We keep getting asked for a floor-standing hydraulic press by small garages and farm workshops. They want to push bearings, bushes and pins in and out and straighten the odd shaft, and today they pay someone else to do it. The places are damp and unheated, often with no mains or air where the press would stand, so one person has to work it by arm, with no more than 400 N on the handle. The hardest jobs they describe take about 17 tonnes (170 kN). Pumping on past the limit mustn't be able to wreck the press.

It has to take parts up to 450 mm across, 700 mm tall and 80 kg, and also a thin hub, with no height in between that it can't reach. I want at least 130 mm of pumped travel. Shafts up to 70 mm thick must be able to hang down through whatever the work rests on. One person should change the working height alone, without tools, and never lift more than 20 kg.

It gets a 700 x 700 mm patch of floor with the handle taken out, and it must stay under 1.75 m with the handle in and raised, because there's usually shelving above. Two people carry it in, so keep it under 90 kg complete. The floors are concrete and the garages use M10 anchors, so they can bolt it down. When it starts to leak, they should be able to fit new seals from an ordinary seal dealer. We plan on 3,000 a year. It should leave our works at about €280, so it can sell for around €550. How you make it and who supplies what is up to you.

# The design

**What 17 tonnes does to a light frame**

I rate the press at 20 t, 196 kN, which is 15% above the hardest job. Each side then carries 98 kN. This force closes inside the frame. The floor sees only weight and the pull on the handle.

1. **Two posts, not an open C.** With 450 mm work, a C needs a throat of at least 225 mm. At 170 kN that puts 38 kN m into its column and both arms, and the mouth opens under load. Between two posts the top beam sees 85 kN × 0.273 m = 23 kN m, and the posts are mainly pulled. They stand 500 mm apart.

2. **Rolled channel, sawn and drilled.** The €280 target decides this: stock sections need no folding or long seams. The uprights are S355 channel, 100 x 46, with parallel 7.6 mm flanges. A 22 mm bed pin bears on each flange with 49 kN / (22 × 7.6) = 293 MPa.

3. **A top beam closed into a box.** Two bare channels would bear about 380 MPa at mid-span (98 kN × 273 mm over 70 cm³), above the yield of S355. A 15 mm thrust plate below and a 2.5 mm cover above stiffen the middle, and a rib leads the thrust into both webs. I estimate 290 MPa, and 330 at the ends of the plate's seams. Eight M16 bolts carry 24.5 kN each.

**Reaching every height without a winch**

4. **A bed on two pins.** A winch would cost money to lift a bed that weighs about 19.4 kg with its plates. The holes are 121 mm apart, less than the 150 mm of pumped travel, so no height is missed. The box spacers measure 248.9 mm from the bed's centre to their rounded corners, and the uprights start at 250, so on nominal sizes one end can be raised at a time. Rolling and bolt holes can bring each upright 2 mm nearer, though, and jam the tilted bed, so the spacers must move inward.

5. **Bed channels with their backs inward.** Each web stands 2 mm from the upright, so the pins have a short bending lever. With the plates 106 mm between centres, the bed takes 98 kN × 222 mm = 22 kN m, or about 207 MPa before twist. With the plates pushed together it takes 98 kN × 245 mm = 24 kN m. The channels alone, with 79 cm³, would then bear 304 MPa and 61 more from twist: 365, past the yield of S355. Strips of 40 x 4 mm, welded all round on and under the channels, make it 105 cm³ and 229 MPa. They also move the plates' load 4 mm outward, on a twisting lever of about 15, so I allow a third more for twist, 81 MPa: 310 in all. Two ribs and two spacers resist the twist. The ribs leave 80 mm for a shaft.

**A jack that stays the right way up**

6. **The jack travels with the nose.** A cylinder under the beam with a separate pump needs a high-pressure hose and a second body, which the cost target rules out. A bottle jack hung upside down would draw air, because its suction port is in the reservoir's floor. So the jack stands upright on a carriage. Its ram bears on the beam, and jack, carriage and nose go down together.

7. **Two springs bring it back.** Each is stretched 86 mm at the top, at about 1.54 N/mm. The pair lifts 265 N against an estimated 110 N of weight, and the rest overcomes the seals' drag and drives the oil back.

8. **A solid path below the jack.** The carriage is only 2.5 mm sheet, so a 55 mm boss under it backs the jack's floor across almost the whole 56 mm bore. The 28 mm nose bears 318 MPa in its stem and 369 on its chamfered tip, in 42CrMo4 that yields at 750.

9. **56 mm bore, 150 mm stroke.** 196 kN needs 796 bar. The plain 7 mm cylinder wall bears 363 MPa. Near the end of the stroke the pressure reaches the 64 mm neck, nominally 600 MPa, in tube that yields at 900. A screw in the ram adds 25 mm of quick approach.

10. **A 10 mm pump plunger.** It takes 6.25 kN at full load. The handle turns that into 6,250 × 24 / 497 = 302 N at mid-grip, before friction. A 12 mm plunger would need 435 N there, and 377 N at 170 kN, which leaves too little for friction. The price is 0.64 mm of travel a stroke.

11. **A safety valve in the base.** It opens at 840 bar, which is 207 kN.

12. **Feet that are bolted down.** The free press resists tipping with 81 kg × 9.81 × 0.3 m = 238 N m. A 330 N pull square to the raised handle has a horizontal half that alone gives 165 N × 1.52 m = 250 N m. Each foot therefore has two 11 mm anchor holes.

**How the pieces are made at 3,000 a year**

- Uprights, feet, beam and bed members: sawn from stock. Uprights, feet and bed channels are drilled in jigs; the beam channels are spot-faced and drilled in one set-up.
- Braces, tie tabs and shims: punched and cropped from strip.
- Carriage: laser-cut and folded. Jack plate and beam cover: laser-cut flat.
- Jack base and top cap: sand-cast ductile iron, then machined. The base's bosses and valve block need draft, and its milled sole is the datum for every port.
- Reservoir shell: deep-drawn, then faced for its gaskets.
- Cylinder, ram, piston, barrel and plunger: turned from 42CrMo4. Ram and plunger are ground and chromed.
- Grip: moulded rubber.
- Bought: fasteners, balls, O-rings, U-cup, backup rings, copper ring, plugs, clips, safety cap and sign.
- Against damp: the frame is powder-coated, and bed pins and return springs are zinc-plated.

**Order of assembly**

1. Weld tie, top beam, bed, carriage, reservoir shell and handle socket. Coat them and press in the nose.
2. Wash the jack base, coin the valve seats and try them with air. Fit plugs, the inlet, outlet and release valves, and the pump.
3. Screw in the cylinder; add ram, shell and cap.
4. Fit the safety valve, fill the jack, set the valve against a load cell, then lock its screw.
5. Bolt each upright to its foot and braces, then join the two stands with the tie.
6. Insert the pins. Lower in bed, carriage and jack from above.
7. Set on the top beam, shim it to the uprights and bolt it.
8. Hook in the springs, lay on the plates, stick on the sign and insert the handle.

**Against the brief**

- 170 kN: met for strength, rated at 196 kN. The worst spot, the beam's seam ends, bears 330 × 170 / 196 = 286 MPa against 355. Its fatigue life must still be worked out.
- Overload: to be tested on bed and top beam. Each jack's safety valve is set to 207 kN. With the plates together that puts 310 × 207 / 196 = 327 MPa in the bed, and the top beam's seam ends come to 330 × 207 / 196 = 349 MPa. Both yield at 355, so the beam has little to spare. Both stresses are estimates, so twist and seam ends must be calculated closely before release, and strips or thrust plate enlarged if need be.
- Handle force under 400 N: to be tested; 302 N before friction at 196 kN.
- 130 mm pumped travel: met, 150 mm.
- Parts 450 mm across: met, 500 mm clear.
- 700 mm tall, thin hubs, no dead height: met. The gap above the plates runs from 61 to 787 mm over seven levels.
- 80 kg work: met; it adds under 1 kN to a path sized for 196.
- 70 mm shafts: met, 80 mm between the ribs with the plates moved apart.
- One person, no tools, 20 kg: the weight is met at about 15.6 kg with the plates taken off; 19.4 with them leaves out weld metal and rolling tolerance. The handling is to be tested once the spacers are moved.
- 700 x 700 mm floor: met, 624 over the bolt heads by 600.
- Under 1.75 m: met, about 1.56 m with the handle raised.
- Under 90 kg: open until the screens are weighed; about 81 kg without them (uprights and base 29.3, beam 16.7, bed with plates and pins 20.7, carriage 4.3, jack 9.5). The specification states these 81 kg, 13 above the 68 I had set myself. The screens still to come must fit in the 9 kg left.
- M10 anchors: met, four 11 mm holes.
- Ordinary seals: missed in part. The O-rings and the piston's U-cup are dealer sizes, but the reservoir's two flat gaskets are in no catalogue, and the three backup rings have yet to be found in one. The seals under the cylinder and on the safety valve's screw sit behind locked threads, so those are bench jobs. The manual must give the gaskets' sizes, 90 x 98 and 70 x 79 mm, so that a dealer can cut them from 2 mm NBR sheet. Would the buyer let us renew the two locked seals?
- Damp and cold: to be tested, after working out whether the pump still draws cold oil.
- No mains or air: met, pumped by hand.
- €280: not costed; I have to do that before release. Stock sections and the hose-free jack serve it.

Weak spots:

- At an awkward height the approach can use 121 mm of the 175 mm total, leaving 54 mm for pressing unless the work is packed up. I must ask the buyer whether that will do, or set the holes closer.
- A full stroke takes about 235 pumps.
- The eighth pair of holes lifts the bed past the nose and is not a working level.
- There is no guard, so the user needs a face shield. Clear screens must hang before and behind the work, out of the handle's swing, and lift off by hand for long shafts and for moving the bed; their thickness has to be tested with bursting bearings, and they add weight and cost.
- Unanchored, the press can tip. A sign on the top beam, beside the handle, forbids pumping before the garage's four M10 anchors are in the floor.

The model that follows still lacks the screens, and its bed spacers have yet to move inward. I won't release it before both are done, the open sums and tests above are settled, and the buyer has answered on the locked seals and the travel left for pressing.

design.py (build123d, millimetres) builds the pieces and their assembly, and ends with product, the parts list, where each made piece names the folder of its shop programs. Part 1 of 3:

FILE: design.py
"""20 t H-frame workshop press with a hand-pumped bottle jack. Millimetres and degrees."""

from collections import namedtuple
from math import acos, asin, atan, atan2, cos, degrees, hypot, pi, radians, sin, sqrt, tan

from build123d import *


# Rolled channels: width, web, and the flange's thickness and radius at its root and at its toe. Their depth is 100 +-2.
Channel = namedtuple("Channel", "width web root toe root_r toe_r")
CHANNEL_H = 100
BED_CHANNEL = Channel(48, 5.3, 10.5, 6.5, 8.5, 4.2)  # GB/T 706 No. 10
UPRIGHT_CHANNEL = Channel(46, 4.5, 7.6, 7.6, 7, 4)  # GOST 8240 No. 10P, with parallel flanges for the nuts
BEAM_CHANNEL = Channel(46, 4.5, 9.3, 5.9, 7, 3)  # GOST 8240 No. 10U

# Frame. At the rated force the uprights bear 270 MPa beside their pin holes, three quarters of their yield.
HEIGHT, CLEAR_WIDTH, UPRIGHT_Z = 1500, 500, 8
FRAME_X = CLEAR_WIDTH / 2 + UPRIGHT_CHANNEL.width
FRAME_Y = CHANNEL_H / 2
WEB_X = FRAME_X - UPRIGHT_CHANNEL.web
HOLE_X, HOLE_D, HOLE_Z, HOLE_PITCH, HOLE_COUNT = 275, 22.5, 108, 121, 8
M16_HOLE, M14_HOLE, M12_HOLE, M10_HOLE, M8_HOLE = 17.5, 15.5, 13.5, 11, 9
FOOT_L, FOOT_LEG, FOOT_T, FOOT_ROOT_R = 600, 45, 3, 4.5
FOOT_BOLT_Y, FOOT_BOLT_Z = 23, 28
ANCHOR_X, ANCHOR_Y = 25, 80  # the user's M10 floor anchors hold the press against a full pull on the raised handle
BRACE_L, BRACE_W, BRACE_T, BRACE_FOOT_Y, BRACE_TOP_Z = 202, 30, 3, 120, 172
BRACE_SPAN = hypot(BRACE_FOOT_Y - FOOT_BOLT_Y, BRACE_TOP_Z - FOOT_BOLT_Z)
TIE_W, TIE_T, TIE_Z = 45, 3, 5
TAB_L = 70
TAB_X = WEB_X - TIE_T

# Top beam. Thrust plate and cover close its middle into a box; with bending and twist its flanges bear 290 MPa at the rated force.
BEAM_L, BEAM_BOLT_X, BEAM_BOLT_PITCH = 596, 273, 47
BEAM_SPOT_D = 32  # spot faces take the root fillets down to the web, so that the washers lie flat
# The beam is welded wider than the uprights; shims, as many as their depth asks and flush with their flanges, fill the gap
SHIM_L, SHIM_W, SHIM_T = CHANNEL_H, UPRIGHT_CHANNEL.width, 1
BEAM_Y, BEAM_Z = FRAME_Y + SHIM_T, HEIGHT - CHANNEL_H / 2
THRUST_L, THRUST_W, THRUST_T = 200, 170, 15
THRUST_Z = HEIGHT - CHANNEL_H - THRUST_T
RING_D, RING_BORE, RING_H = 55, 45, 10
RING_MOUTH_D, RING_MOUTH_H = 53, 2.5  # leads the saddle in
BEAM_RIB_T, BEAM_RIB_H = 10, 80  # leads the ram's thrust into the webs of both channels
COVER_L, COVER_T, COVER_SUNK = 240, 2.5, 4  # sunk between the channels by a fillet weld's land
ROD_D, ROD_Z = 10, 1406  # spring rods between the channels
SIGN_W, SIGN_H, SIGN_T, SIGN_R, SIGN_X = 120, 60, 1, 3, 140  # on the front channel's web, beside the handle

# Bed and carriage straddle the uprights with this gap, which leaves 1.7 over the deepest channel and its coats
GUIDE_GAP = CHANNEL_H + 4

# Bed. Ribs and spacers, welded to both webs, hold the channels against twist. Strips on and under the flanges keep the stress
# to 310 MPa at the rated force, even with the press plates pushed together.
BED_L, BED_LEVEL = 590, 5  # cut short enough to pass inside the braces, down to the lowest holes
SPACER_W, SPACER_H, SPACER_T, SPACER_R, SPACER_PLAY = 25, 60, 2, 4, 2.5  # box tubes round the bolts guide the bed between the uprights
BED_RIB_X, BED_RIB_T, BED_RIB_H = 42, 4, 80  # under the press plates; a shaft of 80 passes between them
BED_STRIP_L, BED_STRIP_W, BED_STRIP_T = 480, 40, 4  # they end short of the pins and leave 4 of flange for each seam
BED_STRIP_Y = (GUIDE_GAP + BED_CHANNEL.width) / 2
BED_BOLT_X = (CLEAR_WIDTH - SPACER_W) / 2 - SPACER_PLAY
PIN_D, PIN_FRONT, PIN_CHAMFER = 22, 120, 1.5  # the pins fill their holes, which thinner ones would dent
PIN_L = 220
PIN_Z = HOLE_Z + BED_LEVEL * HOLE_PITCH - (HOLE_D - PIN_D) / 2
BED_Z = PIN_Z + PIN_D / 2 + CHANNEL_H / 2
BED_TOP = BED_Z + CHANNEL_H / 2 + BED_STRIP_T
PLATE_L, PLATE_W, PLATE_T, PLATE_R, PLATE_X = 200, 60, 20, 1, 53
HANGING_HOLE_D, HANGING_HOLE_EDGE = 5, 8
HANGING_HOLE = (HANGING_HOLE_EDGE - PLATE_W / 2, PLATE_L / 2 - HANGING_HOLE_EDGE)

# Carriage: four fingers guide it on the uprights' flanges, and two tongues on their webs
CARRIAGE_L, CARRIAGE_W, CARRIAGE_H, CARRIAGE_Z = 488, 86, 45, 1148
CARRIAGE_T, CARRIAGE_R = 2.5, 2.5
TONGUE_PLAY = 3  # bolt holes and rolling may bring each web 2 nearer
TONGUE_X, TONGUE_W, TONGUE_R = WEB_X - TONGUE_PLAY, 50, 3
GUIDE_X, GUIDE_L, GUIDE_H, GUIDE_T = 196, 92, 45, 4
GUIDE_LAP, GUIDE_ANGLE, GUIDE_R = 38, 40, 4
GUIDE_STEP = (GUIDE_GAP - CARRIAGE_W) / 2
JACK_PLATE_W, JACK_PLATE_T, JACK_PLATE_R = 160, 2, 8
JACK_SCREW_X, JACK_SCREW_L = 42, 16
JACK_Z = CARRIAGE_Z + JACK_PLATE_T

# The nose is pressed into a boss under the carriage, which backs the jack's floor over the width of its bore
NOSE_D, NOSE_REACH, NOSE_CHAMFER = 28, 118, 1
NOSE_ROOT_D, NOSE_ROOT_L, NOSE_FLARE_L, NOSE_FIT = 34, 16, 8, 0.04  # H7/s6
BOSS_D, BOSS_H, BOSS_FLOOR, BOSS_SPIGOT_D, BOSS_SPIGOT_H, BOSS_VENT_D = 55, 33, 18, 12, 2, 5
BOSS_HOLE = BOSS_SPIGOT_D + 1
NOSE_L = NOSE_REACH - CARRIAGE_T - BOSS_FLOOR

# Return springs and their eyes. At the top the pair lifts 265 N, against 110 N of weight and the seals' drag.
# At the whole lift each pulls 403 N: the coils bear 0.38 and the hooks 0.68 of the wire's 1770 MPa (EN 10270-1 DH).
SPRING_X, SPRING_WIRE, SPRING_COILS, HOOK_ANGLE = 192, 3.8, 29, 270
SPRING_D, HOOK_R = 40, 14  # a narrower coil, or hooks as wide as the coil, would be overstressed
EYE_WIRE, EYE_R, EYE_H = 4, 5, 12
SPRING_LOW = CARRIAGE_Z + EYE_H - (EYE_WIRE + SPRING_WIRE) / 2
SPRING_HIGH = ROD_Z + (ROD_D + SPRING_WIRE) / 2
SPRING_L = SPRING_HIGH - SPRING_LOW
SPRING_FREE_L = 171  # 0.1 between the coils lets the zinc in

# Ratings: 196 kN on the 56 bore is 796 bar. The lift of 175 is 150 by oil and 25 by the screw.
FORCE, STROKE, SCREW_TRAVEL = 196000, 150, 25
BORE, WORK_KG, MANDREL_KG = 56, 100, 2
PRESSURE_BAR = round(10 * FORCE / (pi * BORE**2 / 4))

# Jack base; the jack's heights count from its sole
JACK_H = THRUST_Z - JACK_Z
DRAFT, CAST_R, BLEND_R, EDGE_R = 1.5, 2, 3, 1.5
SOLE_HALF, SOLE_FRONT, SOLE_T, SOLE_R, SOLE_REAR_R = 60, 90, 9, 14, 28
COLLAR_D, COLLAR_H = 111, 37
BLOCK_SIDE, BLOCK_FRONT, BLOCK_CORNER_X, BLOCK_ROOT, BLOCK_R = 51, 81, 8, (-9, -48), 6
RIB_T, RIB_REACH, RIB_SLOPE, RIB_DRAFT, RIB_ANGLES = 7, 64, 58, 6, (45, 135, 235)
FLOOR_Z, TANK_FLOOR_Z, SHELL_PLAY, FACE_STOCK = 16, 32, 0.8, 2
SOLE_THREAD, SOLE_PITCH, SOLE_THREAD_L = 8, 1.25, 14
DRILL_POINT, CORNER_RADIUS, RUNNING_PLAY = 140, 0.5, 0.08

# Cylinder, reservoir shell and top cap. Screwed tight onto the cylinder's end, the cap squeezes the rubber gaskets by a fifth.
COPPER_T, RUBBER_T, RUBBER_GAP = 1, 2, 1.6
SHELL_GASKET, CAP_GASKET = (90, 98), (70, 79)  # bore and outside
CYLINDER_D, CYLINDER_FOOT_THREAD, CYLINDER_HEAD_THREAD, CYLINDER_PITCH = 70, 70, 64, 2
CYLINDER_THREAD_L, CYLINDER_END_L, THREAD_CHAMFER = 16, 24, 1.5
# 300 N m seat the cylinder on the rim of a well in the floor. In the well the oil presses an O-ring of 90 Shore against its backup ring.
CYLINDER_SEAL, CYLINDER_BACKUP_BORE, WELL_D, WELL_H = (57, 2), 61, 64, 1.5
SPANNER_SLOTS, SPANNER_SLOT_W, SPANNER_SLOT_H = 6, 6, 3
MOUTH_D, MOUTH_H, LEAD_IN_L = 58, SPANNER_SLOT_H + 1, 3  # the U-cup's lip passes clear of the slots and meets an unbroken cone
RELIEF_L, RELIEF_DEPTH, BYPASS_D, VENT_D = 4, 0.3, 0.8, 2
SHELL_D, SHELL_T, SHELL_TOP, DOME_Z, DOME_R = 98, 2, 194, 172, 29
SHELL_Z = TANK_FLOOR_Z + RUBBER_GAP
FILLER_D, FILLER_Z = 8, 165
CAP_TOP, CAP_HEX, CAP_HEX_H, CAP_HEX_R, CAP_FLANGE_D = 209, 65, 9, 5, 80
CAP_SKIRT_D, CAP_SKIRT_Z, CAP_SEAT_Z = 70, 177, SHELL_TOP + RUBBER_GAP
WIPER_Z, WIPER_GROOVE_D, WIPER_GROOVE_W = 199, 53.1, 4  # O-ring 47.5 x 3

# Ram
RAM_D, RAM_TOP, SLEEVE_TOP = 48, 204, 212
RAM_BORE, RAM_SEAT_D, SLEEVE_Z, PRESS_FIT = 34.1, 36, 176, 0.04  # drawn tube 48.3 x 7.1 with seats H7/s6
RAM_PLAY = 0.15  # chrome, press fits and load swell the ram by up to 0.1
PISTON_LIP_H, PISTON_LAND_H, PISTON_RECESS_D, PISTON_RECESS_H, SPIGOT_L = 3, 12, 37, 4.5, 18
SEAL_SEAT_D, SEAL_H, SEAL_LIP, SEAL_HEEL_D, BACKUP_H = 44, 8, 0.3, BORE - 0.3, 2  # U-cup 44 x 56 x 8 and its backup ring
SEAL_Z = FLOOR_Z + PISTON_LIP_H
PISTON_TOP = SEAL_Z + SEAL_H + BACKUP_H + PISTON_LAND_H
CAP_STOP_Z = PISTON_TOP + STROKE
CYLINDER_Z, CYLINDER_TOP = FLOOR_Z + WELL_H, CAP_STOP_Z
BYPASS_Z, VENT_Z = SEAL_Z + STROKE - 1, CAP_STOP_Z - RELIEF_L + VENT_D / 2
SADDLE_D, SADDLE_FACE_D, SADDLE_CHAMFER = 44, 38, 1.5
KNURL_D, KNURL_TOP = 46, JACK_H - RING_H - 1  # fingers reach it below the ring, and the cap's O-ring passes over it
SCREW_D, SCREW_PITCH, SCREW_CORE_D, SCREW_TAIL_L = 27, 2, 24.4, 12
CROSS_PIN_D, STOP_PIN_L = 4, 32  # dowel ISO 2338 4 x 32
SCREW_RELIEF_Z = SLEEVE_TOP - 2 * SCREW_PITCH
CROSS_PIN_HOLE = CROSS_PIN_D - 0.02
STOP_PIN_Z = SLEEVE_Z - SCREW_TRAVEL - CROSS_PIN_D / 2

# Pump. 50 N m press the barrel's nose onto its copper ring with 18 kN, and the oil lifts it with 3 kN.
PUMP_R, PUMP_ANGLE, PUMP_BOSS_D, PUMP_BOSS_H = 84, -60, 27, 53
PUMP_X, PUMP_Y = PUMP_R * cos(radians(PUMP_ANGLE)), PUMP_R * sin(radians(PUMP_ANGLE))
BARREL_D, BARREL_TOP, BARREL_FLATS, BARREL_FLATS_H = 16, 90, 14, 8
BARREL_Z, BARREL_PITCH, BARREL_NOSE_D, BARREL_NOSE_L, BARREL_THREAD_TOP = 38, 1.5, 14, 4, 55
PLUNGER_D, PLUNGER_HEAD = 10, 7
PLUNGER_L, PLUNGER_PLAY, PLUNGER_LAND = 57, 0.04, 3
PLUNGER_HEAD_D, PLUNGER_SHOULDER, PLUNGER_CROWN_D, PLUNGER_CROWN_H, PLUNGER_RELIEF_W = 14, 9, 6, 2.5, 2
PLUNGER_GROOVE_D, PLUNGER_GROOVE_W, PLUNGER_BACKUP_H = 6.7, 4, 1.2  # O-ring 6.5 x 2 and its backup ring

# Pump lever: the socket rocks on a swinging link and drives the plunger
PIVOT_HOLE, LEVER_ARM, LEVER_TILT, LEVER_Z = 8, 24, 30, 107
LEVER_Y = PUMP_Y + LEVER_ARM * cos(radians(LEVER_TILT))
PLUNGER_PIN_Z = LEVER_Z + LEVER_ARM * sin(radians(LEVER_TILT))
LUG_Y, LUG_Z, LUG_R, LUG_T = PUMP_Y + 23, 47, 7.5, 6
LINK_L = hypot(LEVER_Y - LUG_Y, LEVER_Z - LUG_Z)
LINK_LEAN = degrees(atan2(LUG_Y - LEVER_Y, LEVER_Z - LUG_Z))
LINK_W, LINK_R, LINK_FRONT, LINK_BACK, LINK_HORN = 15, 6, 7, 11, 13
FORK_GAP, FORK_TOP = LUG_T + 2, LUG_R + 1.5
CHEEK_T, CHEEK_R, CHEEK_GAP, CHEEK_TOE_H, CHEEK_TOE_W = 3, 8, LINK_W + 1, 20, 5
SOCKET_D, SOCKET_BORE, SOCKET_L, SOCKET_START, SOCKET_RISE = 26.9, 22.9, 50, 4, 22
PLUNGER_STROKE = PLUNGER_PIN_Z - PLUNGER_SHOULDER - BARREL_TOP
LOW_SPAN = hypot(LUG_Y - PUMP_Y, PLUNGER_PIN_Z - PLUNGER_STROKE - LUG_Z)  # from the lug to the plunger's pin at the bottom of the stroke
LEVER_SWING = 90 + LEVER_TILT + LINK_LEAN - degrees(acos((LINK_L**2 + LEVER_ARM**2 - LOW_SPAN**2) / (2 * LINK_L * LEVER_ARM)))

# Pivot pins: each carries up to 6.3 kN at the rated force
PIVOT_HEAD_D, PIVOT_HEAD_H, PIVOT_CHAMFER, LEVER_W = 10, 2, 0.5, CHEEK_GAP + 2 * CHEEK_T
PIVOT_PLAY, PIVOT_END_PLAY, PIVOT_TIP_L, PIVOT_RELIEF_W = 0.1, 0.6, 2, 0.7
CLIP_GROOVE_D, CLIP_GROOVE_W, CLIP_D, CLIP_T = 6, 0.75, 12, 0.7  # E-clip DIN 6799 6

# Pump handle: 330 N on the grip give the rated force
HANDLE_D, HANDLE_WALL, HANDLE_L = 22, 3, 536
HANDLE_SLOT_W, HANDLE_SLOT_L = 4.5, 8  # takes the cross pin of the release screw
GRIP_D, GRIP_MOUTH_D, GRIP_L, GRIP_END, GRIP_VENT = 26, 24.5, 92, 3, 5
GRIP_MOUTH_BORE, GRIP_END_BORE = 21.4, 21  # stretched over the tube

# Oil passages in the base: R counts from the jack's axis, Y forward from it, Z from the sole
PASSAGE_D, CROSS_PASSAGE_D, TANK_PORT_R, RETURN_PORT_R, FLOOR_PORT_R, PUMP_PORT_R = 4.2, 3, 42, 41, 14.5, 81.5
DELIVERY_Z, DELIVERY_MOUTH_R = 5.5, 102.5
GALLERY_Y, GALLERY_Z, GALLERY_MOUTH_X = 51, 26, 50
DRAIN_Y, DRAIN_Z = 59, 15
SAFETY_X, TANK_PORT_Y = TANK_PORT_R * cos(radians(PUMP_ANGLE)), -TANK_PORT_R * sin(radians(PUMP_ANGLE))

# Plugs: a ball under a set screw ISO 4026 M5 in each cross passage, and a taper plug DIN 906 M8 x 1 in the sump.
PLUG_THREAD, PLUG_PITCH, PLUG_L, PLUG_THREAD_L, PLUG_BALL_D = 5, 0.8, 5, 6.5, 4
DELIVERY_PLUG_SUNK, SOLE_PLUG_SUNK = 5.5, 1
SUMP_ANGLE, SUMP_Z, SUMP_SPOT_D, SUMP_SPOT_DEPTH = 190, 21, 12, 2.5
SUMP_PLUG_D, SUMP_PLUG_PITCH, SUMP_PLUG_L = 8, 1, 8

# The four valves' seats are coined at assembly: a carbide ball presses the passage's edge into a narrow band of the valve ball's own shape
BALL_D, BALL_POCKET_D, COIN_DEPTH = 6, 7, 0.05
BALL_RISE = sqrt(BALL_D**2 - PASSAGE_D**2) / 2 - COIN_DEPTH

# Inlet valve: ball, spring and stop pin. Their pocket is shut like the cross passages, by a ball under a set screw ISO 4026 M10:
# 20 N m bed it 0.4 deep into the edge with 10 kN, and the oil lifts it with 3.2 kN.
INLET_BOSS_R, INLET_BOSS_D, INLET_BOSS_H = 90, 22, 36
INLET_SEAT_R, INLET_MOUTH_R = 51.5, 100.5
INLET_PLUG_D, INLET_PLUG_PITCH, INLET_PLUG_L, INLET_THREAD_L, INLET_PLUG_BALL_D = 10, 1.5, 8, 10, 8
INLET_PLUG_BALL_R = INLET_MOUTH_R - INLET_PLUG_L - INLET_PLUG_BALL_D / 2
INLET_SPRING_D, INLET_SPRING_WIRE, INLET_STOP_D, INLET_STOP_L = 5.5, 0.4, 4, 26
INLET_SPRING_R = INLET_SEAT_R + BALL_RISE + sqrt(BALL_D**2 - (INLET_SPRING_D - 2 * INLET_SPRING_WIRE) ** 2) / 2
INLET_SPRING_L = INLET_PLUG_BALL_R - sqrt(INLET_PLUG_BALL_D**2 - (INLET_SPRING_D - 2 * INLET_SPRING_WIRE) ** 2) / 2 - INLET_SPRING_R
INLET_STOP_R = INLET_PLUG_BALL_R - INLET_PLUG_BALL_D / 2 - INLET_STOP_L
INLET_LIFT = INLET_STOP_R - INLET_SEAT_R - BALL_RISE - BALL_D / 2

# Outlet valve: a washer under a screw M4 keeps the ball in the cylinder's floor
OUTLET_SEAT_Z, KEEPER_R = 10.5, 7
KEEPER_THREAD, KEEPER_PITCH, KEEPER_THREAD_L = 4, 0.7, 6.5

# Safety valve: ball, follower, spring and a screw M12 x 1 behind the red cap. An O-ring on the screw's nose seals the reamed
# pocket and keeps the thread dry.
SAFETY_BOSS_D, SAFETY_FACE, RED_CAP_D, RED_CAP_T = 20, 87, 18, 2
SAFETY_SPIGOT_D, SAFETY_SPIGOT_L, SAFETY_SPOT_D, SAFETY_NECK_D, SAFETY_NECK_W = 16, 3, 28, 15, 1.5
SAFETY_BAR, SAFETY_SEAT, SAFETY_SEAT_D, SAFETY_BAND_D, SAFETY_BALL_D, SAFETY_LIFT = 840, 56, 1.2, 1.35, 2.5, 1
SAFETY_POCKET_D, SAFETY_LEAD_IN_D, SAFETY_THREAD, SAFETY_PITCH, SAFETY_THREAD_L, SAFETY_CORE_L = 8.5, 10, 12, 1, 7, 8.5
SAFETY_SCREW_L, SAFETY_HEAD_L, SAFETY_PLAY, SAFETY_SLOT_W, SAFETY_SLOT_H = 13, 5, 0.2, 2, 1.5
SAFETY_LAND, SAFETY_GROOVE_D, SAFETY_GROOVE_W = 1, 6.2, 2  # O-ring 6 x 1.5
SAFETY_SPRING_D, SAFETY_SPRING_WIRE, SAFETY_SPRING_L = 8, 1.5, 13.5
FOLLOWER_T, FOLLOWER_CUP_D, FOLLOWER_PILOT_D, FOLLOWER_PILOT_L = 2, 2.6, 4.5, 4
SAFETY_BALL_Y = SAFETY_SEAT + sqrt(SAFETY_BALL_D**2 - SAFETY_SEAT_D**2) / 2 - COIN_DEPTH
SAFETY_SPRING_Y = SAFETY_BALL_Y + SAFETY_BALL_D / sqrt(2) - FOLLOWER_CUP_D / 2 + FOLLOWER_T
SAFETY_SCREW_Y = SAFETY_SPRING_Y + SAFETY_SPRING_L

# Release valve, behind the pump: a screw M10 x 1 presses the ball onto its seat
RELEASE_ANGLE, RELEASE_Z, RELEASE_FACE, RELEASE_END = -20, 11, 70, 84
RELEASE_BOSS_D, RELEASE_LOBE_W, RELEASE_SPOT_D = 21, 30, 17
RELEASE_SEAT, RELEASE_SEAT_D, RELEASE_TIP_D, RELEASE_LIFT = 37, 3, 5, 2
RELEASE_THREAD, RELEASE_PITCH, RELEASE_THREAD_R, RELEASE_NECK_D = 10, 1, 46, 8.4
RELEASE_GLAND_D, RELEASE_GLAND_R, RELEASE_PLAY = 12, 58, 0.1
RELEASE_GROOVE_R, RELEASE_GROOVE_D, RELEASE_GROOVE_W = 63.5, 8.7, 2.65  # O-ring 8.5 x 2
RELEASE_PIN_R, RELEASE_PIN_L = 78, 20  # spring pin ISO 8752 4 x 20
RELEASE_BALL_R = RELEASE_SEAT + sqrt(BALL_D**2 - RELEASE_SEAT_D**2) / 2 - COIN_DEPTH
RELEASE_FIRST_R, RELEASE_SHOULDER_R = RELEASE_THREAD_R + 2 * RELEASE_PITCH, RELEASE_GLAND_R + 2 * RELEASE_PITCH

# Carrying loop
LOOP_Z, LOOP_L, LOOP_W, LOOP_T, LOOP_R, LOOP_GAP = 170, 80, 10, 3, 6, 0.5
STUD_D, STUD_L, STUD_HEAD_D, STUD_HEAD_H, LOOP_HOLE = 5, 4, 8, 2, 5.5
LOOP_HANG = degrees(asin(SHELL_D / 2 / hypot(LOOP_L, LOOP_W / 2)) + atan2(LOOP_W / 2, LOOP_L))
LOOP_UP = 90 + degrees(asin((JACK_H - LOOP_Z) / hypot(LOOP_L + LOOP_T, LOOP_W / 2)) - atan2(LOOP_W / 2, LOOP_L + LOOP_T))

# Standard fasteners by thread: across flats, head height, nut height; washer bore, outside, thickness
HEX = {12: (18, 7.5, 10.8), 14: (21, 8.8, 12.8), 16: (24, 10, 14.8)}
WASHER = {4: (4.3, 12, 1), 12: (13, 24, 2.5), 16: (17, 30, 3)}

SIDES = (-1, 1)
UP = (Align.CENTER, Align.CENTER, Align.MIN)
DOWN = (Align.CENTER, Align.CENTER, Align.MAX)


def half_section(*outline):
    """The half section of a round piece, corner by corner: radius, z and, if the corner is rounded, its fillet."""
    with BuildSketch(Plane.XZ) as section:
        Polygon(*(corner[:2] for corner in outline), align=None)
        for r, z, size in (corner for corner in outline if len(corner) == 3):
            fillet(section.vertices().sort_by_distance((r, z))[0], size)
    return section.sketch


def channel_section(width, web, root, toe, root_r, toe_r):
    """A channel with its back on x = 0 and its flanges toward +x."""
    half = CHANNEL_H / 2
    with BuildSketch() as section:
        Polygon((0, -half), (width, -half), (width, toe - half), (web, root - half),
                (web, half - root), (width, half - toe), (width, half), (0, half), align=None)
        fillet([v for v in section.vertices() if abs(v.X - web) < 0.01], root_r)
        fillet([v for v in section.vertices() if v.X > width - 0.01 and abs(v.Y) < half - 0.01], toe_r)
    return section.sketch


def along(origin, way):
    """The place at origin whose z axis points along way."""
    return Location(Plane(origin, z_dir=way))


def radial(angle, r, z):
    """The place at radius r and height z in the jack whose z axis points outward and whose y axis points up."""
    return Rot(0, 0, angle) * Location(Plane.YZ.offset(r)) * Pos(0, z)


def polar(angle, r, z):
    """The upright place at radius r and height z in the jack."""
    return Rot(0, 0, angle) * Pos(r, 0, z)


def forward(y, z=GALLERY_Z):
    """The place y ahead of the jack's axis, in the plane of the safety valve, whose z axis points to the front."""
    return Pos(SAFETY_X, -y, z) * Rot(90, 0, 0)


# Frame

def make_upright():
    """Stands on z = 0, its back on x = 0."""
    with BuildPart() as upright:
        extrude(channel_section(*UPRIGHT_CHANNEL), HEIGHT - UPRIGHT_Z)
        with BuildSketch(Plane.XZ):
            with Locations([(FRAME_X - HOLE_X, HOLE_Z + k * HOLE_PITCH - UPRIGHT_Z) for k in range(HOLE_COUNT)]):
                Circle(HOLE_D / 2)
            with Locations([(FRAME_X - BEAM_BOLT_X, BEAM_Z + s * BEAM_BOLT_PITCH / 2 - UPRIGHT_Z) for s in SIDES]):
                Circle(M16_HOLE / 2)
        extrude(amount=FRAME_Y, both=True, mode=Mode.SUBTRACT)
        with BuildSketch(Plane.YZ):
            with Locations([(s * FOOT_BOLT_Y, z - UPRIGHT_Z) for s in SIDES for z in (FOOT_BOLT_Z, BRACE_TOP_Z)]):
                Circle(M12_HOLE / 2)
        extrude(amount=UPRIGHT_CHANNEL.web, mode=Mode.SUBTRACT)
    return upright.part


def foot_section():
    """An equal angle with its heel at the origin."""
    with BuildSketch() as section:
        Polygon((0, 0), (FOOT_LEG, 0), (FOOT_LEG, FOOT_T), (FOOT_T, FOOT_T), (FOOT_T, FOOT_LEG), (0, FOOT_LEG), align=None)
        fillet(section.vertices().sort_by_distance((FOOT_T, FOOT_T, 0))[0], FOOT_ROOT_R)
    return section.sketch


def make_foot():
    """Lies along y, its heel on the axis."""
    with BuildPart() as foot:
        extrude(Plane.XZ * foot_section(), FOOT_L / 2, both=True)
        with BuildSketch(Plane.YZ):
            with Locations([(s * y, FOOT_BOLT_Z) for s in SIDES for y in (FOOT_BOLT_Y, BRACE_FOOT_Y)]):
                Circle(M12_HOLE / 2)
        extrude(amount=FOOT_T, mode=Mode.SUBTRACT)
        with Locations([(ANCHOR_X, s * ANCHOR_Y) for s in SIDES]):
            Hole(M10_HOLE / 2)
    return foot.part


def make_brace():
    with BuildPart() as brace:
        with BuildSketch():
            Rectangle(BRACE_L, BRACE_W)
            with GridLocations(BRACE_SPAN, 0, 2, 1):
                Circle(M12_HOLE / 2, mode=Mode.SUBTRACT)
        extrude(amount=BRACE_T)
    return brace.part


def make_lower_tie():
    with BuildPart() as tie:
        with BuildSketch(Plane.YZ):
            Rectangle(TIE_W, TIE_T)
        extrude(amount=TAB_X, both=True)
    return tie.part


def make_tie_tab():
    with BuildPart() as tab:
        with BuildSketch():
            with Locations((0, TIE_Z + TIE_W / 2 - FOOT_BOLT_Z)):
                Rectangle(TAB_L, TIE_W)
            with GridLocations(2 * FOOT_BOLT_Y, 0, 2, 1):
                Circle(M12_HOLE / 2, mode=Mode.SUBTRACT)
        extrude(amount=TIE_T)
    return tab.part


# Top beam and bed

def cross_channel(section, length, hole_d, holes):
    """A taper-flange channel along x, its back on y = 0, with bolt holes at (x, z) in its web."""
    with BuildPart() as channel:
        extrude(Plane.YZ * channel_section(*section), length / 2, both=True)
        with BuildSketch(Plane.XZ):
            with Locations(holes):
                Circle(hole_d / 2)
        extrude(amount=-section.web, mode=Mode.SUBTRACT)
    return channel.part


def make_beam_channel():
    bolts = [(s * BEAM_BOLT_X, t * BEAM_BOLT_PITCH / 2) for s in SIDES for t in SIDES]
    with BuildPart() as channel:
        add(cross_channel(BEAM_CHANNEL, BEAM_L, M16_HOLE, bolts))
        with BuildSketch(Plane.XZ.offset(-BEAM_CHANNEL.web)):
            with Locations(bolts):
                Circle(BEAM_SPOT_D / 2)
        extrude(amount=-BEAM_CHANNEL.width, mode=Mode.SUBTRACT)
    return channel.part


def make_beam_shim():
    with BuildPart() as shim:
        with BuildSketch():
            Rectangle(SHIM_L, SHIM_W)
            with GridLocations(BEAM_BOLT_PITCH, 0, 2, 1):
                Circle(M16_HOLE / 2, mode=Mode.SUBTRACT)
        extrude(amount=SHIM_T)
    return shim.part


def make_bed_channel():
    return cross_channel(BED_CHANNEL, BED_L, M14_HOLE, [(s * BED_BOLT_X, 0) for s in SIDES])


def make_thrust_plate():
    with BuildPart() as plate:
        with BuildSketch():
            Rectangle(THRUST_L, THRUST_W)
        extrude(amount=THRUST_T)
    return plate.part


def make_beam_rib():
    """Stands on the thrust plate, across the gap between the channels."""
    with BuildPart() as rib:
        with BuildSketch():
            Rectangle(BEAM_RIB_T, 2 * BEAM_Y)
        extrude(amount=BEAM_RIB_H)
    return rib.part


def make_beam_cover():
    """Lies between the tops of the channels, its upper face on z = 0."""
    with BuildPart() as cover:
        with BuildSketch():
            Rectangle(COVER_L, 2 * BEAM_Y)
        extrude(amount=-COVER_T)
    return cover.part


def ring(bore, outside, length):
    """A plain ring or tube on z = 0."""
    with BuildPart() as tube:
        with BuildSketch():
            Circle(outside / 2)
            Circle(bore / 2, mode=Mode.SUBTRACT)
        extrude(amount=length)
    return tube.part


def rod(d, length, edge=0):
    """A round bar on z = 0, both ends chamfered by edge."""
    with BuildPart() as bar:
        Cylinder(d / 2, length, align=UP)
        if edge:
            chamfer(bar.edges().filter_by(GeomType.CIRCLE), edge)
    return bar.part


def make_locating_ring():
    bore, outer = RING_BORE / 2, RING_D / 2
    with BuildPart() as locating_ring:
        revolve(half_section((RING_MOUTH_D / 2, 0), (outer, 0), (outer, RING_H), (bore, RING_H), (bore, RING_MOUTH_H)), Axis.Z)
    return locating_ring.part


def make_anchor_sign():
    """Its back lies on y = 0. It is printed: no pumping before all four M10 anchors are in the floor."""
    with BuildPart() as sign:
        with BuildSketch(Plane.XZ):
            RectangleRounded(SIGN_W, SIGN_H, SIGN_R)
        extrude(amount=SIGN_T)
    return sign.part


def make_spring_rod():
    return rod(ROD_D, 2 * BEAM_Y)


def make_bed_spacer():
    """A box tube along y, standing on its narrow side."""
    with BuildPart() as spacer:
        with BuildSketch(Plane.XZ):
            RectangleRounded(SPACER_W, SPACER_H, SPACER_R)
            offset(amount=-SPACER_T, mode=Mode.SUBTRACT)
        extrude(amount=GUIDE_GAP / 2, both=True)
    return spacer.part


def make_bed_rib():
    with BuildPart() as rib:
        with BuildSketch(Plane.XZ):
            Rectangle(BED_RIB_T, BED_RIB_H)
        extrude(amount=GUIDE_GAP / 2, both=True)
    return rib.part


def make_bed_strip():
    with BuildPart() as strip:
        Box(BED_STRIP_L, BED_STRIP_W, BED_STRIP_T)
    return strip.part


def make_bed_pin():
    return rod(PIN_D, PIN_L, PIN_CHAMFER)


def make_press_plate():
    """It hangs by the hole in its corner while it is coated."""
    with BuildPart() as plate:
        with BuildSketch(Plane.XZ):
            RectangleRounded(PLATE_W, PLATE_T, PLATE_R)
        extrude(amount=PLATE_L / 2, both=True)
        with Locations(HANGING_HOLE):
            Hole(HANGING_HOLE_D / 2)
    return plate.part


# Carriage

def make_carriage():
    """A folded channel along x, its back on z = 0, flanges down; at each end its back runs on into the upright as a tongue."""
    with BuildPart() as carriage:
        with BuildSketch(Plane.YZ) as section:
            Rectangle(CARRIAGE_W, CARRIAGE_H, align=(Align.CENTER, Align.MAX))
            fillet(section.vertices().group_by(Axis.Y)[-1], CARRIAGE_R + CARRIAGE_T)
            with Locations((0, -CARRIAGE_T - CARRIAGE_H)):
                RectangleRounded(CARRIAGE_W - 2 * CARRIAGE_T, 2 * CARRIAGE_H, CARRIAGE_R, mode=Mode.SUBTRACT)
        extrude(amount=CARRIAGE_L / 2, both=True)
        with BuildSketch():
            RectangleRounded(2 * TONGUE_X, TONGUE_W, TONGUE_R)
        extrude(amount=-CARRIAGE_T)
        Hole(BOSS_HOLE / 2)
        with GridLocations(2 * JACK_SCREW_X, 0, 2, 1):
            Hole(M8_HOLE / 2)
    return carriage.part


def make_guide():
    """A joggled strip: its lap lies on y = 0, its finger stands off the upright's flange."""
    run, shift = GUIDE_STEP / tan(radians(GUIDE_ANGLE)), GUIDE_T * tan(radians(GUIDE_ANGLE / 2))
    back = [(GUIDE_LAP, 0), (GUIDE_LAP + run, GUIDE_STEP)]
    face = [(x - shift, y + GUIDE_T) for x, y in back]
    with BuildPart() as guide:
        with BuildSketch() as edge:
            Polygon((0, 0), *back, (GUIDE_L, GUIDE_STEP), (GUIDE_L, GUIDE_STEP + GUIDE_T), *face[::-1], (0, GUIDE_T), align=None)
            for corners, radius in (((face[0], back[1]), GUIDE_R), ((back[0], face[1]), GUIDE_R + GUIDE_T)):
                fillet([edge.vertices().sort_by_distance(corner)[0] for corner in corners], radius)
        extrude(amount=GUIDE_H / 2, both=True)
    return guide.part


def make_spring_eye():
    with BuildPart() as eye:
        with BuildLine(Plane.YZ):
            Line((-EYE_R, 0), (-EYE_R, EYE_H - EYE_R))
            ThreePointArc((-EYE_R, EYE_H - EYE_R), (0, EYE_H), (EYE_R, EYE_H - EYE_R))
            Line((EYE_R, EYE_H - EYE_R), (EYE_R, 0))
        with BuildSketch():
            with Locations((0, -EYE_R)):
                Circle(EYE_WIRE / 2)
        sweep()
    return eye.part


def make_jack_plate():
    with BuildPart() as plate:
        with BuildSketch():
            RectangleRounded(JACK_PLATE_W, JACK_PLATE_W, JACK_PLATE_R)
            with GridLocations(2 * JACK_SCREW_X, 0, 2, 1):
                Circle(M8_HOLE / 2, mode=Mode.SUBTRACT)
        extrude(amount=JACK_PLATE_T)
    return plate.part


def make_nose_boss():
    """It bears on the carriage at z = 0, where its spigot centres it. The hole lets the air out of the socket."""
    outer, socket, spigot, vent = BOSS_D / 2, NOSE_ROOT_D / 2, BOSS_SPIGOT_D / 2, BOSS_VENT_D / 2
    with BuildPart() as boss:
        revolve(half_section((vent, BOSS_SPIGOT_H), (spigot - 0.5, BOSS_SPIGOT_H), (spigot, BOSS_SPIGOT_H - 0.5), (spigot, 0, CORNER_RADIUS), (outer, 0),
                             (outer, 1 - BOSS_H), (outer - 1, -BOSS_H), (socket + 0.5, -BOSS_H), (socket, 1.5 - BOSS_H),
                             (socket, -BOSS_FLOOR, CORNER_RADIUS), (vent, -BOSS_FLOOR)), Axis.Z)
    return boss.part


def make_press_nose():
    """Its tip lies on z = 0; the wider root spreads the force over the socket's floor."""
    stem, root, flare = NOSE_D / 2, (NOSE_ROOT_D + NOSE_FIT) / 2, NOSE_L - NOSE_ROOT_L
    with BuildPart() as nose:
        revolve(half_section((0, 0), (stem - NOSE_CHAMFER, 0), (stem, NOSE_CHAMFER), (stem, flare - NOSE_FLARE_L, NOSE_FLARE_L), (root, flare),
                             (root, NOSE_L - 1.5), (root - 0.5, NOSE_L), (0, NOSE_L)), Axis.Z)
    return nose.part


def make_return_spring():
    """A tension spring as fitted, from hook to hook along z. At each end half a small turn leads to the axis and into the hook."""
    r = (SPRING_D - SPRING_WIRE) / 2
    pitch = (SPRING_L - 4 * HOOK_R) / (SPRING_COILS + 0.5)
    first, lead = 2 * HOOK_R + pitch / 4, atan(pitch / (2 * pi * r))
    middle = Axis((0, 0, SPRING_L / 2), (0, 1, 0))
    with BuildPart() as spring:
        with BuildLine() as wire:
            coil = Helix(pitch, pitch, r, center=(0, 0, first), mode=Mode.PRIVATE).rotate(Axis.Z, 90)
            add([Pos(0, 0, k * pitch) * coil for k in range(SPRING_COILS)])
            turn_in = Helix(pitch / 2, pitch / 4, r / 2, center=(r / 2, 0, SPRING_L - first), mode=Mode.PRIVATE).rotate(Axis.Z, 90)
            centre = turn_in @ 1 + Vector(0, 0, HOOK_R / cos(lead))
            hook = ThreePointArc([centre + Vector(sin(a), 0, -cos(a)) * HOOK_R for a in (lead, pi, radians(HOOK_ANGLE))])
            neck = Line(turn_in @ 1, hook @ 0)
            add([turn_in, *(end.rotate(middle, 180) for end in (turn_in, neck, hook))])
        path = wire.wire()
        with BuildSketch(Plane(path @ 0, x_dir=-middle.direction, z_dir=path % 0)):
            Circle(SPRING_WIRE / 2)
        sweep(path=path)
        # The hooks' crowns end at the fitted length
        Box(2 * SPRING_D, 2 * SPRING_D, SPRING_L, align=UP, mode=Mode.INTERSECT)
    return spring.part


# Jack: base and valves

def boss_section(d, z, flank=DRAFT):
    """The section of a lying boss or rib, its axis at height z, whose flanks run down with draft."""
    lean = radians(flank)
    x, top = d / 2 * cos(lean), z + d / 2 * sin(lean)
    with BuildSketch() as section:
        with BuildLine():
            Polyline((-x, top), (-x - top * tan(lean), 0), (x + top * tan(lean), 0), (x, top))
            ThreePointArc((x, top), (0, z + d / 2), (-x, top))
        make_face()
    return section.sketch


def standing_boss(r, d, height):
    """On the pump's side of the base, at radius r."""
    with BuildPart() as boss:
        with Locations(polar(PUMP_ANGLE, r, 0)):
            Cone(d / 2, d / 2 - height * tan(radians(DRAFT)), height, align=UP)
        fillet(boss.edges().sort_by(Axis.Z)[-1], CAST_R)
    return boss.part


def link_lug():
    """About the link's pivot; a web falls at 45 degrees into the pump boss."""
    with BuildPart() as lug:
        with BuildSketch(Plane.YZ):
            with BuildLine():
                crown = CenterArc((0, 0), LUG_R, DRAFT, 135 - DRAFT)
                Polyline(crown @ 1, crown @ 1 + (crown % 1) * 3.5 * LUG_R, crown @ 0 - (crown % 0) * 2 * LUG_R, crown @ 0)
            make_face()
        extrude(amount=LUG_T / 2, both=True)
        draft(lug.faces().filter_by(Axis.X), Plane.XY, DRAFT)
        fillet([e for e in lug.edges() if abs(e.center().X) > LUG_T / 4], EDGE_R)
    return lug.part


def collar_rib():
    depth = 2 * RIB_T
    with BuildPart() as rib:
        back = radial(0, RIB_REACH, SOLE_T) * Rot(RIB_SLOPE, 0, 0) * Pos(0, -depth - RIB_T / 2)
        extrude(back * boss_section(RIB_T, depth, RIB_DRAFT), COLLAR_H - SOLE_T - CAST_R, both=True)
        split(bisect_by=Plane.XY)
    return rib.part


def release_boss():
    with BuildPart() as boss:
        extrude(radial(RELEASE_ANGLE, RETURN_PORT_R, 0) * boss_section(RELEASE_BOSS_D, RELEASE_Z), RELEASE_FACE + FACE_STOCK - RETURN_PORT_R)
    return boss.part


def safety_boss():
    with BuildPart() as boss:
        extrude(forward(SAFETY_FACE + FACE_STOCK, 0) * boss_section(SAFETY_BOSS_D, GALLERY_Z), -SAFETY_BOSS_D)
        draft(boss.faces().sort_by(Axis.Y)[0], Plane.XY.offset(GALLERY_Z), DRAFT)
    return boss.part


def base_sole():
    with BuildPart() as sole:
        with BuildSketch() as outline:
            with Locations((0, (SOLE_HALF - SOLE_FRONT) / 2)):
                Rectangle(2 * SOLE_HALF, SOLE_HALF + SOLE_FRONT)
            fillet(outline.vertices().group_by(Axis.Y)[0], SOLE_R)
            fillet(outline.vertices().group_by(Axis.Y)[-1], SOLE_REAR_R)
            Rectangle(SOLE_FRONT, RELEASE_LOBE_W, rotation=RELEASE_ANGLE, align=(Align.MIN, Align.CENTER))
            fillet(outline.vertices(Select.LAST).group_by(Axis.X)[0], BLEND_R)
        extrude(amount=SOLE_T, taper=DRAFT)
        fillet(sole.edges().group_by(Axis.Z)[-1], EDGE_R)
        with Locations(radial(RELEASE_ANGLE, RELEASE_FACE + FACE_STOCK, 0)):
            Cylinder(RELEASE_BOSS_D, SOLE_HALF, align=UP, mode=Mode.SUBTRACT)
    return sole.part


def jack_base_body():
    """The outside of the base as cast: collar and valve block, with bosses, lug, ribs and sole blended in."""
    features = [(standing_boss(PUMP_R, PUMP_BOSS_D, PUMP_BOSS_H), BLEND_R), (Pos(PUMP_X, LUG_Y, LUG_Z) * link_lug(), CAST_R),
                ([Rot(0, 0, angle) * collar_rib() for angle in RIB_ANGLES], BLEND_R), (release_boss(), BLEND_R), (base_sole(), CAST_R)]
    with BuildPart() as body:
        with BuildSketch() as plan:
            Circle(COLLAR_D / 2)
            Polygon((0, 0), BLOCK_ROOT, (BLOCK_CORNER_X, -BLOCK_FRONT), (PUMP_X, -BLOCK_FRONT), (BLOCK_SIDE, PUMP_Y), (BLOCK_SIDE, 0), align=None)
            fillet([v for v in plan.vertices() if v.Y < -1], BLOCK_R)
        extrude(amount=COLLAR_H, taper=DRAFT)
        fillet(body.edges().group_by(Axis.Z)[-1], CAST_R)
        for feature, radius in features:
            add(feature)
            fillet([e for e in body.edges(Select.NEW) if e.center().Z > 0.01], radius)
        # The end of the release boss leans back by the draft
        with Locations(radial(RELEASE_ANGLE, RELEASE_FACE + FACE_STOCK, -1) * Rot(-DRAFT, 0, 0)):
            Box(RELEASE_LOBE_W + 2 * BLEND_R, 2 * COLLAR_H, FACE_STOCK, align=UP, mode=Mode.SUBTRACT)
        add(safety_boss())
        add(standing_boss(INLET_BOSS_R, INLET_BOSS_D, INLET_BOSS_H))
    return body.part


Cut = namedtuple("Cut", "tool d depth point pitch", defaults=(180, 0))


def drilled(d, depth):
    return Cut("drill", d, depth, DRILL_POINT)


def seated(d, seat_d, depth):
    """A valve's pocket: the drill's cone leads the ball onto the edge of the seat, which lies at depth."""
    return drilled(d, depth - (d - seat_d) / 2 / tan(radians(DRILL_POINT / 2)))


def tapped(d, pitch, depth):
    return [Cut("chamfer", d + 0.5, 0, 90), Cut("tap", d, depth, pitch=pitch)]


def plugged(depth, sunk=0):
    """A cross passage, closed by a ball that a set screw drives onto its edge."""
    seat = sunk + PLUG_L + (PLUG_BALL_D + sqrt(PLUG_BALL_D**2 - CROSS_PASSAGE_D**2)) / 2
    return [seated(PASSAGE_D, CROSS_PASSAGE_D, seat), Cut("tap", PLUG_THREAD, sunk + PLUG_THREAD_L, pitch=PLUG_PITCH), drilled(CROSS_PASSAGE_D, depth)]

def base_ports():
    """The holes of the base by name: the mouth, with z outward, and the cuts made from it. Passages run to the axis that they meet, or just past."""
    shoulder, barrel, gland = SAFETY_FACE - SAFETY_SPIGOT_L, PUMP_BOSS_H - BARREL_Z, RELEASE_FACE - RELEASE_GLAND_R
    pump_floor = BARREL_Z - COPPER_T
    plug_seat = INLET_MOUTH_R - INLET_PLUG_BALL_R + sqrt(INLET_PLUG_BALL_D**2 - BALL_POCKET_D**2) / 2
    fixing = [drilled(6.8, SOLE_THREAD_L + 3), *tapped(SOLE_THREAD, SOLE_PITCH, SOLE_THREAD_L)]
    return {
        # Suction: down from the reservoir, then outward through the inlet valve to the pump
        "suction": (polar(PUMP_ANGLE, TANK_PORT_R, TANK_FLOOR_Z), [drilled(PASSAGE_D, TANK_FLOOR_Z - DRAIN_Z + 0.5)]),
        "inlet valve": (radial(PUMP_ANGLE, INLET_MOUTH_R, GALLERY_Z), [
            seated(INLET_PLUG_D - INLET_PLUG_PITCH, BALL_POCKET_D, plug_seat), *tapped(INLET_PLUG_D, INLET_PLUG_PITCH, INLET_THREAD_L),
            seated(BALL_POCKET_D, PASSAGE_D, INLET_MOUTH_R - INLET_SEAT_R), drilled(PASSAGE_D, INLET_MOUTH_R - TANK_PORT_R + 0.5)]),
        # Delivery: down from the pump, inward, and up through the outlet valve in the cylinder's floor
        "pump": (polar(PUMP_ANGLE, PUMP_R, PUMP_BOSS_H), [
            Cut("drill", BARREL_D - BARREL_PITCH, barrel + COPPER_T), *tapped(BARREL_D, BARREL_PITCH, barrel - BARREL_PITCH)]),
        "pump port": (polar(PUMP_ANGLE, PUMP_PORT_R, pump_floor), [drilled(PASSAGE_D, pump_floor - DELIVERY_Z + 0.5)]),
        "delivery": (radial(PUMP_ANGLE, DELIVERY_MOUTH_R, DELIVERY_Z), plugged(DELIVERY_MOUTH_R - FLOOR_PORT_R + 0.5, DELIVERY_PLUG_SUNK)),
        "outlet valve": (polar(PUMP_ANGLE, FLOOR_PORT_R, FLOOR_Z), [
            seated(BALL_POCKET_D, PASSAGE_D, FLOOR_Z - OUTLET_SEAT_Z), drilled(PASSAGE_D, FLOOR_Z - DELIVERY_Z + 0.5)]),
        "keeper": (polar(PUMP_ANGLE, KEEPER_R, FLOOR_Z), [
            drilled(KEEPER_THREAD - KEEPER_PITCH, KEEPER_THREAD_L + 1.5), *tapped(KEEPER_THREAD, KEEPER_PITCH, KEEPER_THREAD_L)]),
        # Overload: a cross gallery feeds the safety valve from the pump, and two drillings drain it to the suction port
        "gallery": (along((GALLERY_MOUTH_X, -GALLERY_Y, GALLERY_Z), (1, 0, 0)), plugged(GALLERY_MOUTH_X - SAFETY_X + SAFETY_SEAT_D)),
        "safety valve": (forward(SAFETY_FACE), [
            drilled(SAFETY_THREAD - SAFETY_PITCH, SAFETY_CORE_L), *tapped(SAFETY_THREAD, SAFETY_PITCH, SAFETY_THREAD_L),
            seated(SAFETY_POCKET_D - 0.2, SAFETY_SEAT_D, SAFETY_FACE - SAFETY_SEAT), Cut("chamfer", SAFETY_LEAD_IN_D, SAFETY_CORE_L, 60),
            Cut("ream", SAFETY_POCKET_D, SAFETY_FACE - SAFETY_SEAT - 2), drilled(SAFETY_SEAT_D, SAFETY_FACE - GALLERY_Y)]),
        "drain drop": (along((SAFETY_X, -DRAIN_Y, 0), (0, 0, -1)), plugged(GALLERY_Z, SOLE_PLUG_SUNK)),
        "drain": (forward(shoulder, DRAIN_Z), plugged(shoulder - TANK_PORT_Y + 0.5)),
        # Release: down from the cylinder's floor, outward past the ball, and up to the reservoir
        "release port": (polar(RELEASE_ANGLE, FLOOR_PORT_R, FLOOR_Z), [drilled(PASSAGE_D, FLOOR_Z - RELEASE_Z + 2)]),
        "release valve": (radial(RELEASE_ANGLE, RELEASE_FACE, RELEASE_Z), [
            Cut("drill", RELEASE_SPOT_D, 0), Cut("chamfer", RELEASE_GLAND_D + 1.5, 0, 60), drilled(RELEASE_GLAND_D - 0.2, gland),
            Cut("ream", RELEASE_GLAND_D, gland - 1), drilled(RELEASE_THREAD - RELEASE_PITCH, RELEASE_FACE - RELEASE_THREAD_R + 2),
            Cut("tap", RELEASE_THREAD, RELEASE_FACE - RELEASE_THREAD_R, pitch=RELEASE_PITCH),
            seated(BALL_POCKET_D, RELEASE_SEAT_D, RELEASE_FACE - RELEASE_SEAT), drilled(RELEASE_SEAT_D, RELEASE_FACE - FLOOR_PORT_R)]),
        "return": (polar(RELEASE_ANGLE, RETURN_PORT_R, TANK_FLOOR_Z), [drilled(PASSAGE_D, TANK_FLOOR_Z - RELEASE_Z)]),
        # Oil change: down from the reservoir, and out to the plug in the collar
        "sump": (polar(SUMP_ANGLE, RETURN_PORT_R, TANK_FLOOR_Z), [drilled(PASSAGE_D, TANK_FLOOR_Z - SUMP_Z + 0.5)]),
        "sump outlet": (radial(SUMP_ANGLE, COLLAR_D / 2, SUMP_Z), [
            Cut("drill", SUMP_SPOT_D, SUMP_SPOT_DEPTH), drilled(SUMP_PLUG_D - SUMP_PLUG_PITCH, COLLAR_D / 2 - RETURN_PORT_R),
            Cut("tap", SUMP_PLUG_D, SUMP_SPOT_DEPTH + SUMP_PLUG_L, pitch=SUMP_PLUG_PITCH)]),
        "link pivot": (along((PUMP_X + LUG_T / 2, LUG_Y, LUG_Z), (1, 0, 0)), [drilled(PIVOT_HOLE, LUG_T + 1)]),
        "left fixing": (along((-JACK_SCREW_X, 0, 0), (0, 0, -1)), fixing),
        "right fixing": (along((JACK_SCREW_X, 0, 0), (0, 0, -1)), fixing),
    }


def cut_section(cut):
    """What a drill, reamer, tap or countersink takes away, from outside the casting's skin down to its point."""
    r, flare = cut.d / 2, tan(radians(cut.point / 2))
    side = [(r + FACE_STOCK * flare, FACE_STOCK)] if cut.tool == "chamfer" and not cut.depth else [(r, FACE_STOCK), (r, -cut.depth)]
    return half_section((0, FACE_STOCK), *side, (0, -cut.depth - r / flare))


def base_seats():
    """The turned recess: seat of the shell, M70 x 2 with its relief, the cylinder's seat, and the well for its seal."""
    shell, thread, well = (SHELL_D + SHELL_PLAY) / 2, CYLINDER_FOOT_THREAD / 2, WELL_D / 2
    relief, first = thread + RELIEF_DEPTH, CYLINDER_Z + RELIEF_L
    return half_section((0, COLLAR_H), (shell + 1, COLLAR_H), (shell, COLLAR_H - 1), (shell, TANK_FLOOR_Z, CORNER_RADIUS), (relief, TANK_FLOOR_Z),
                        (thread, TANK_FLOOR_Z - RELIEF_DEPTH), (thread, first), (relief, first), (relief, CYLINDER_Z),
                        (well, CYLINDER_Z), (well, FLOOR_Z, CORNER_RADIUS), (0, FLOOR_Z))


def make_jack_base():
    with BuildPart() as base:
        add(jack_base_body())
        revolve(base_seats(), Axis.Z, mode=Mode.SUBTRACT)
        # The spigot for the red cap, with a neck for its bead
        with Locations(forward(SAFETY_FACE - SAFETY_SPIGOT_L)):
            Cylinder(SAFETY_SPOT_D / 2, SAFETY_BOSS_D, align=UP, mode=Mode.SUBTRACT)
            Cylinder(SAFETY_NECK_D / 2, SAFETY_NECK_W, align=UP)
        with Locations(forward(SAFETY_FACE)):
            Cylinder(SAFETY_SPIGOT_D / 2, SAFETY_SPIGOT_L - SAFETY_NECK_W, align=DOWN)
        for mouth, cuts in base_ports().values():
            with BuildPart(mode=Mode.PRIVATE) as port:
                for cut in cuts:
                    revolve(cut_section(cut), Axis.Z)
            add(mouth * port.part, mode=Mode.SUBTRACT)
        # The coined seats of inlet, outlet, release and safety valve
        with Locations(radial(PUMP_ANGLE, INLET_SEAT_R + BALL_RISE, GALLERY_Z), polar(PUMP_ANGLE, FLOOR_PORT_R, OUTLET_SEAT_Z + BALL_RISE),
                       radial(RELEASE_ANGLE, RELEASE_BALL_R, RELEASE_Z)):
            Sphere(BALL_D / 2, mode=Mode.SUBTRACT)
        with Locations(forward(SAFETY_BALL_Y)):
            Sphere(SAFETY_BALL_D / 2, mode=Mode.SUBTRACT)
    return base.part


def make_release_screw():
    """Along z, counted from the jack's axis: tip, M10 x 1 with its relief, gland with its O-ring groove, and stem."""
    tip, thread, neck, root = RELEASE_TIP_D / 2, RELEASE_THREAD / 2, RELEASE_NECK_D / 2, RELEASE_GROOVE_D / 2
    gland, start = (RELEASE_GLAND_D - RELEASE_PLAY) / 2, RELEASE_BALL_R + BALL_D / 2
    near, far = RELEASE_GROOVE_R - RELEASE_GROOVE_W / 2, RELEASE_GROOVE_R + RELEASE_GROOVE_W / 2
    with BuildPart() as screw:
        revolve(half_section((0, start), (tip - 0.3, start), (tip, start + 0.3), (tip, RELEASE_FIRST_R, CORNER_RADIUS), (neck, RELEASE_FIRST_R),
                             (thread, RELEASE_FIRST_R + thread - neck), (thread, RELEASE_GLAND_R), (neck, RELEASE_GLAND_R),
                             (neck, RELEASE_SHOULDER_R), (gland, RELEASE_SHOULDER_R), (gland, near), (root, near), (root, far), (gland, far),
                             (gland, RELEASE_END - 1), (gland - 1, RELEASE_END), (0, RELEASE_END)), Axis.Z)
        with Locations(along((0, 0, RELEASE_PIN_R), (0, 1, 0))):
            Hole(CROSS_PIN_D / 2)
    return screw.part


def make_inlet_spring():
    """It presses with 0.12 N: 0.1 bar opens the valve, and the air in the sealed reservoir still has 0.4 bar at the end of the stroke."""
    return ring(INLET_SPRING_D - 2 * INLET_SPRING_WIRE, INLET_SPRING_D, INLET_SPRING_L)


def make_safety_spring():
    """Set to 120 N, it lets the ball off its seat at 840 bar."""
    return ring(SAFETY_SPRING_D - 2 * SAFETY_SPRING_WIRE, SAFETY_SPRING_D, SAFETY_SPRING_L)
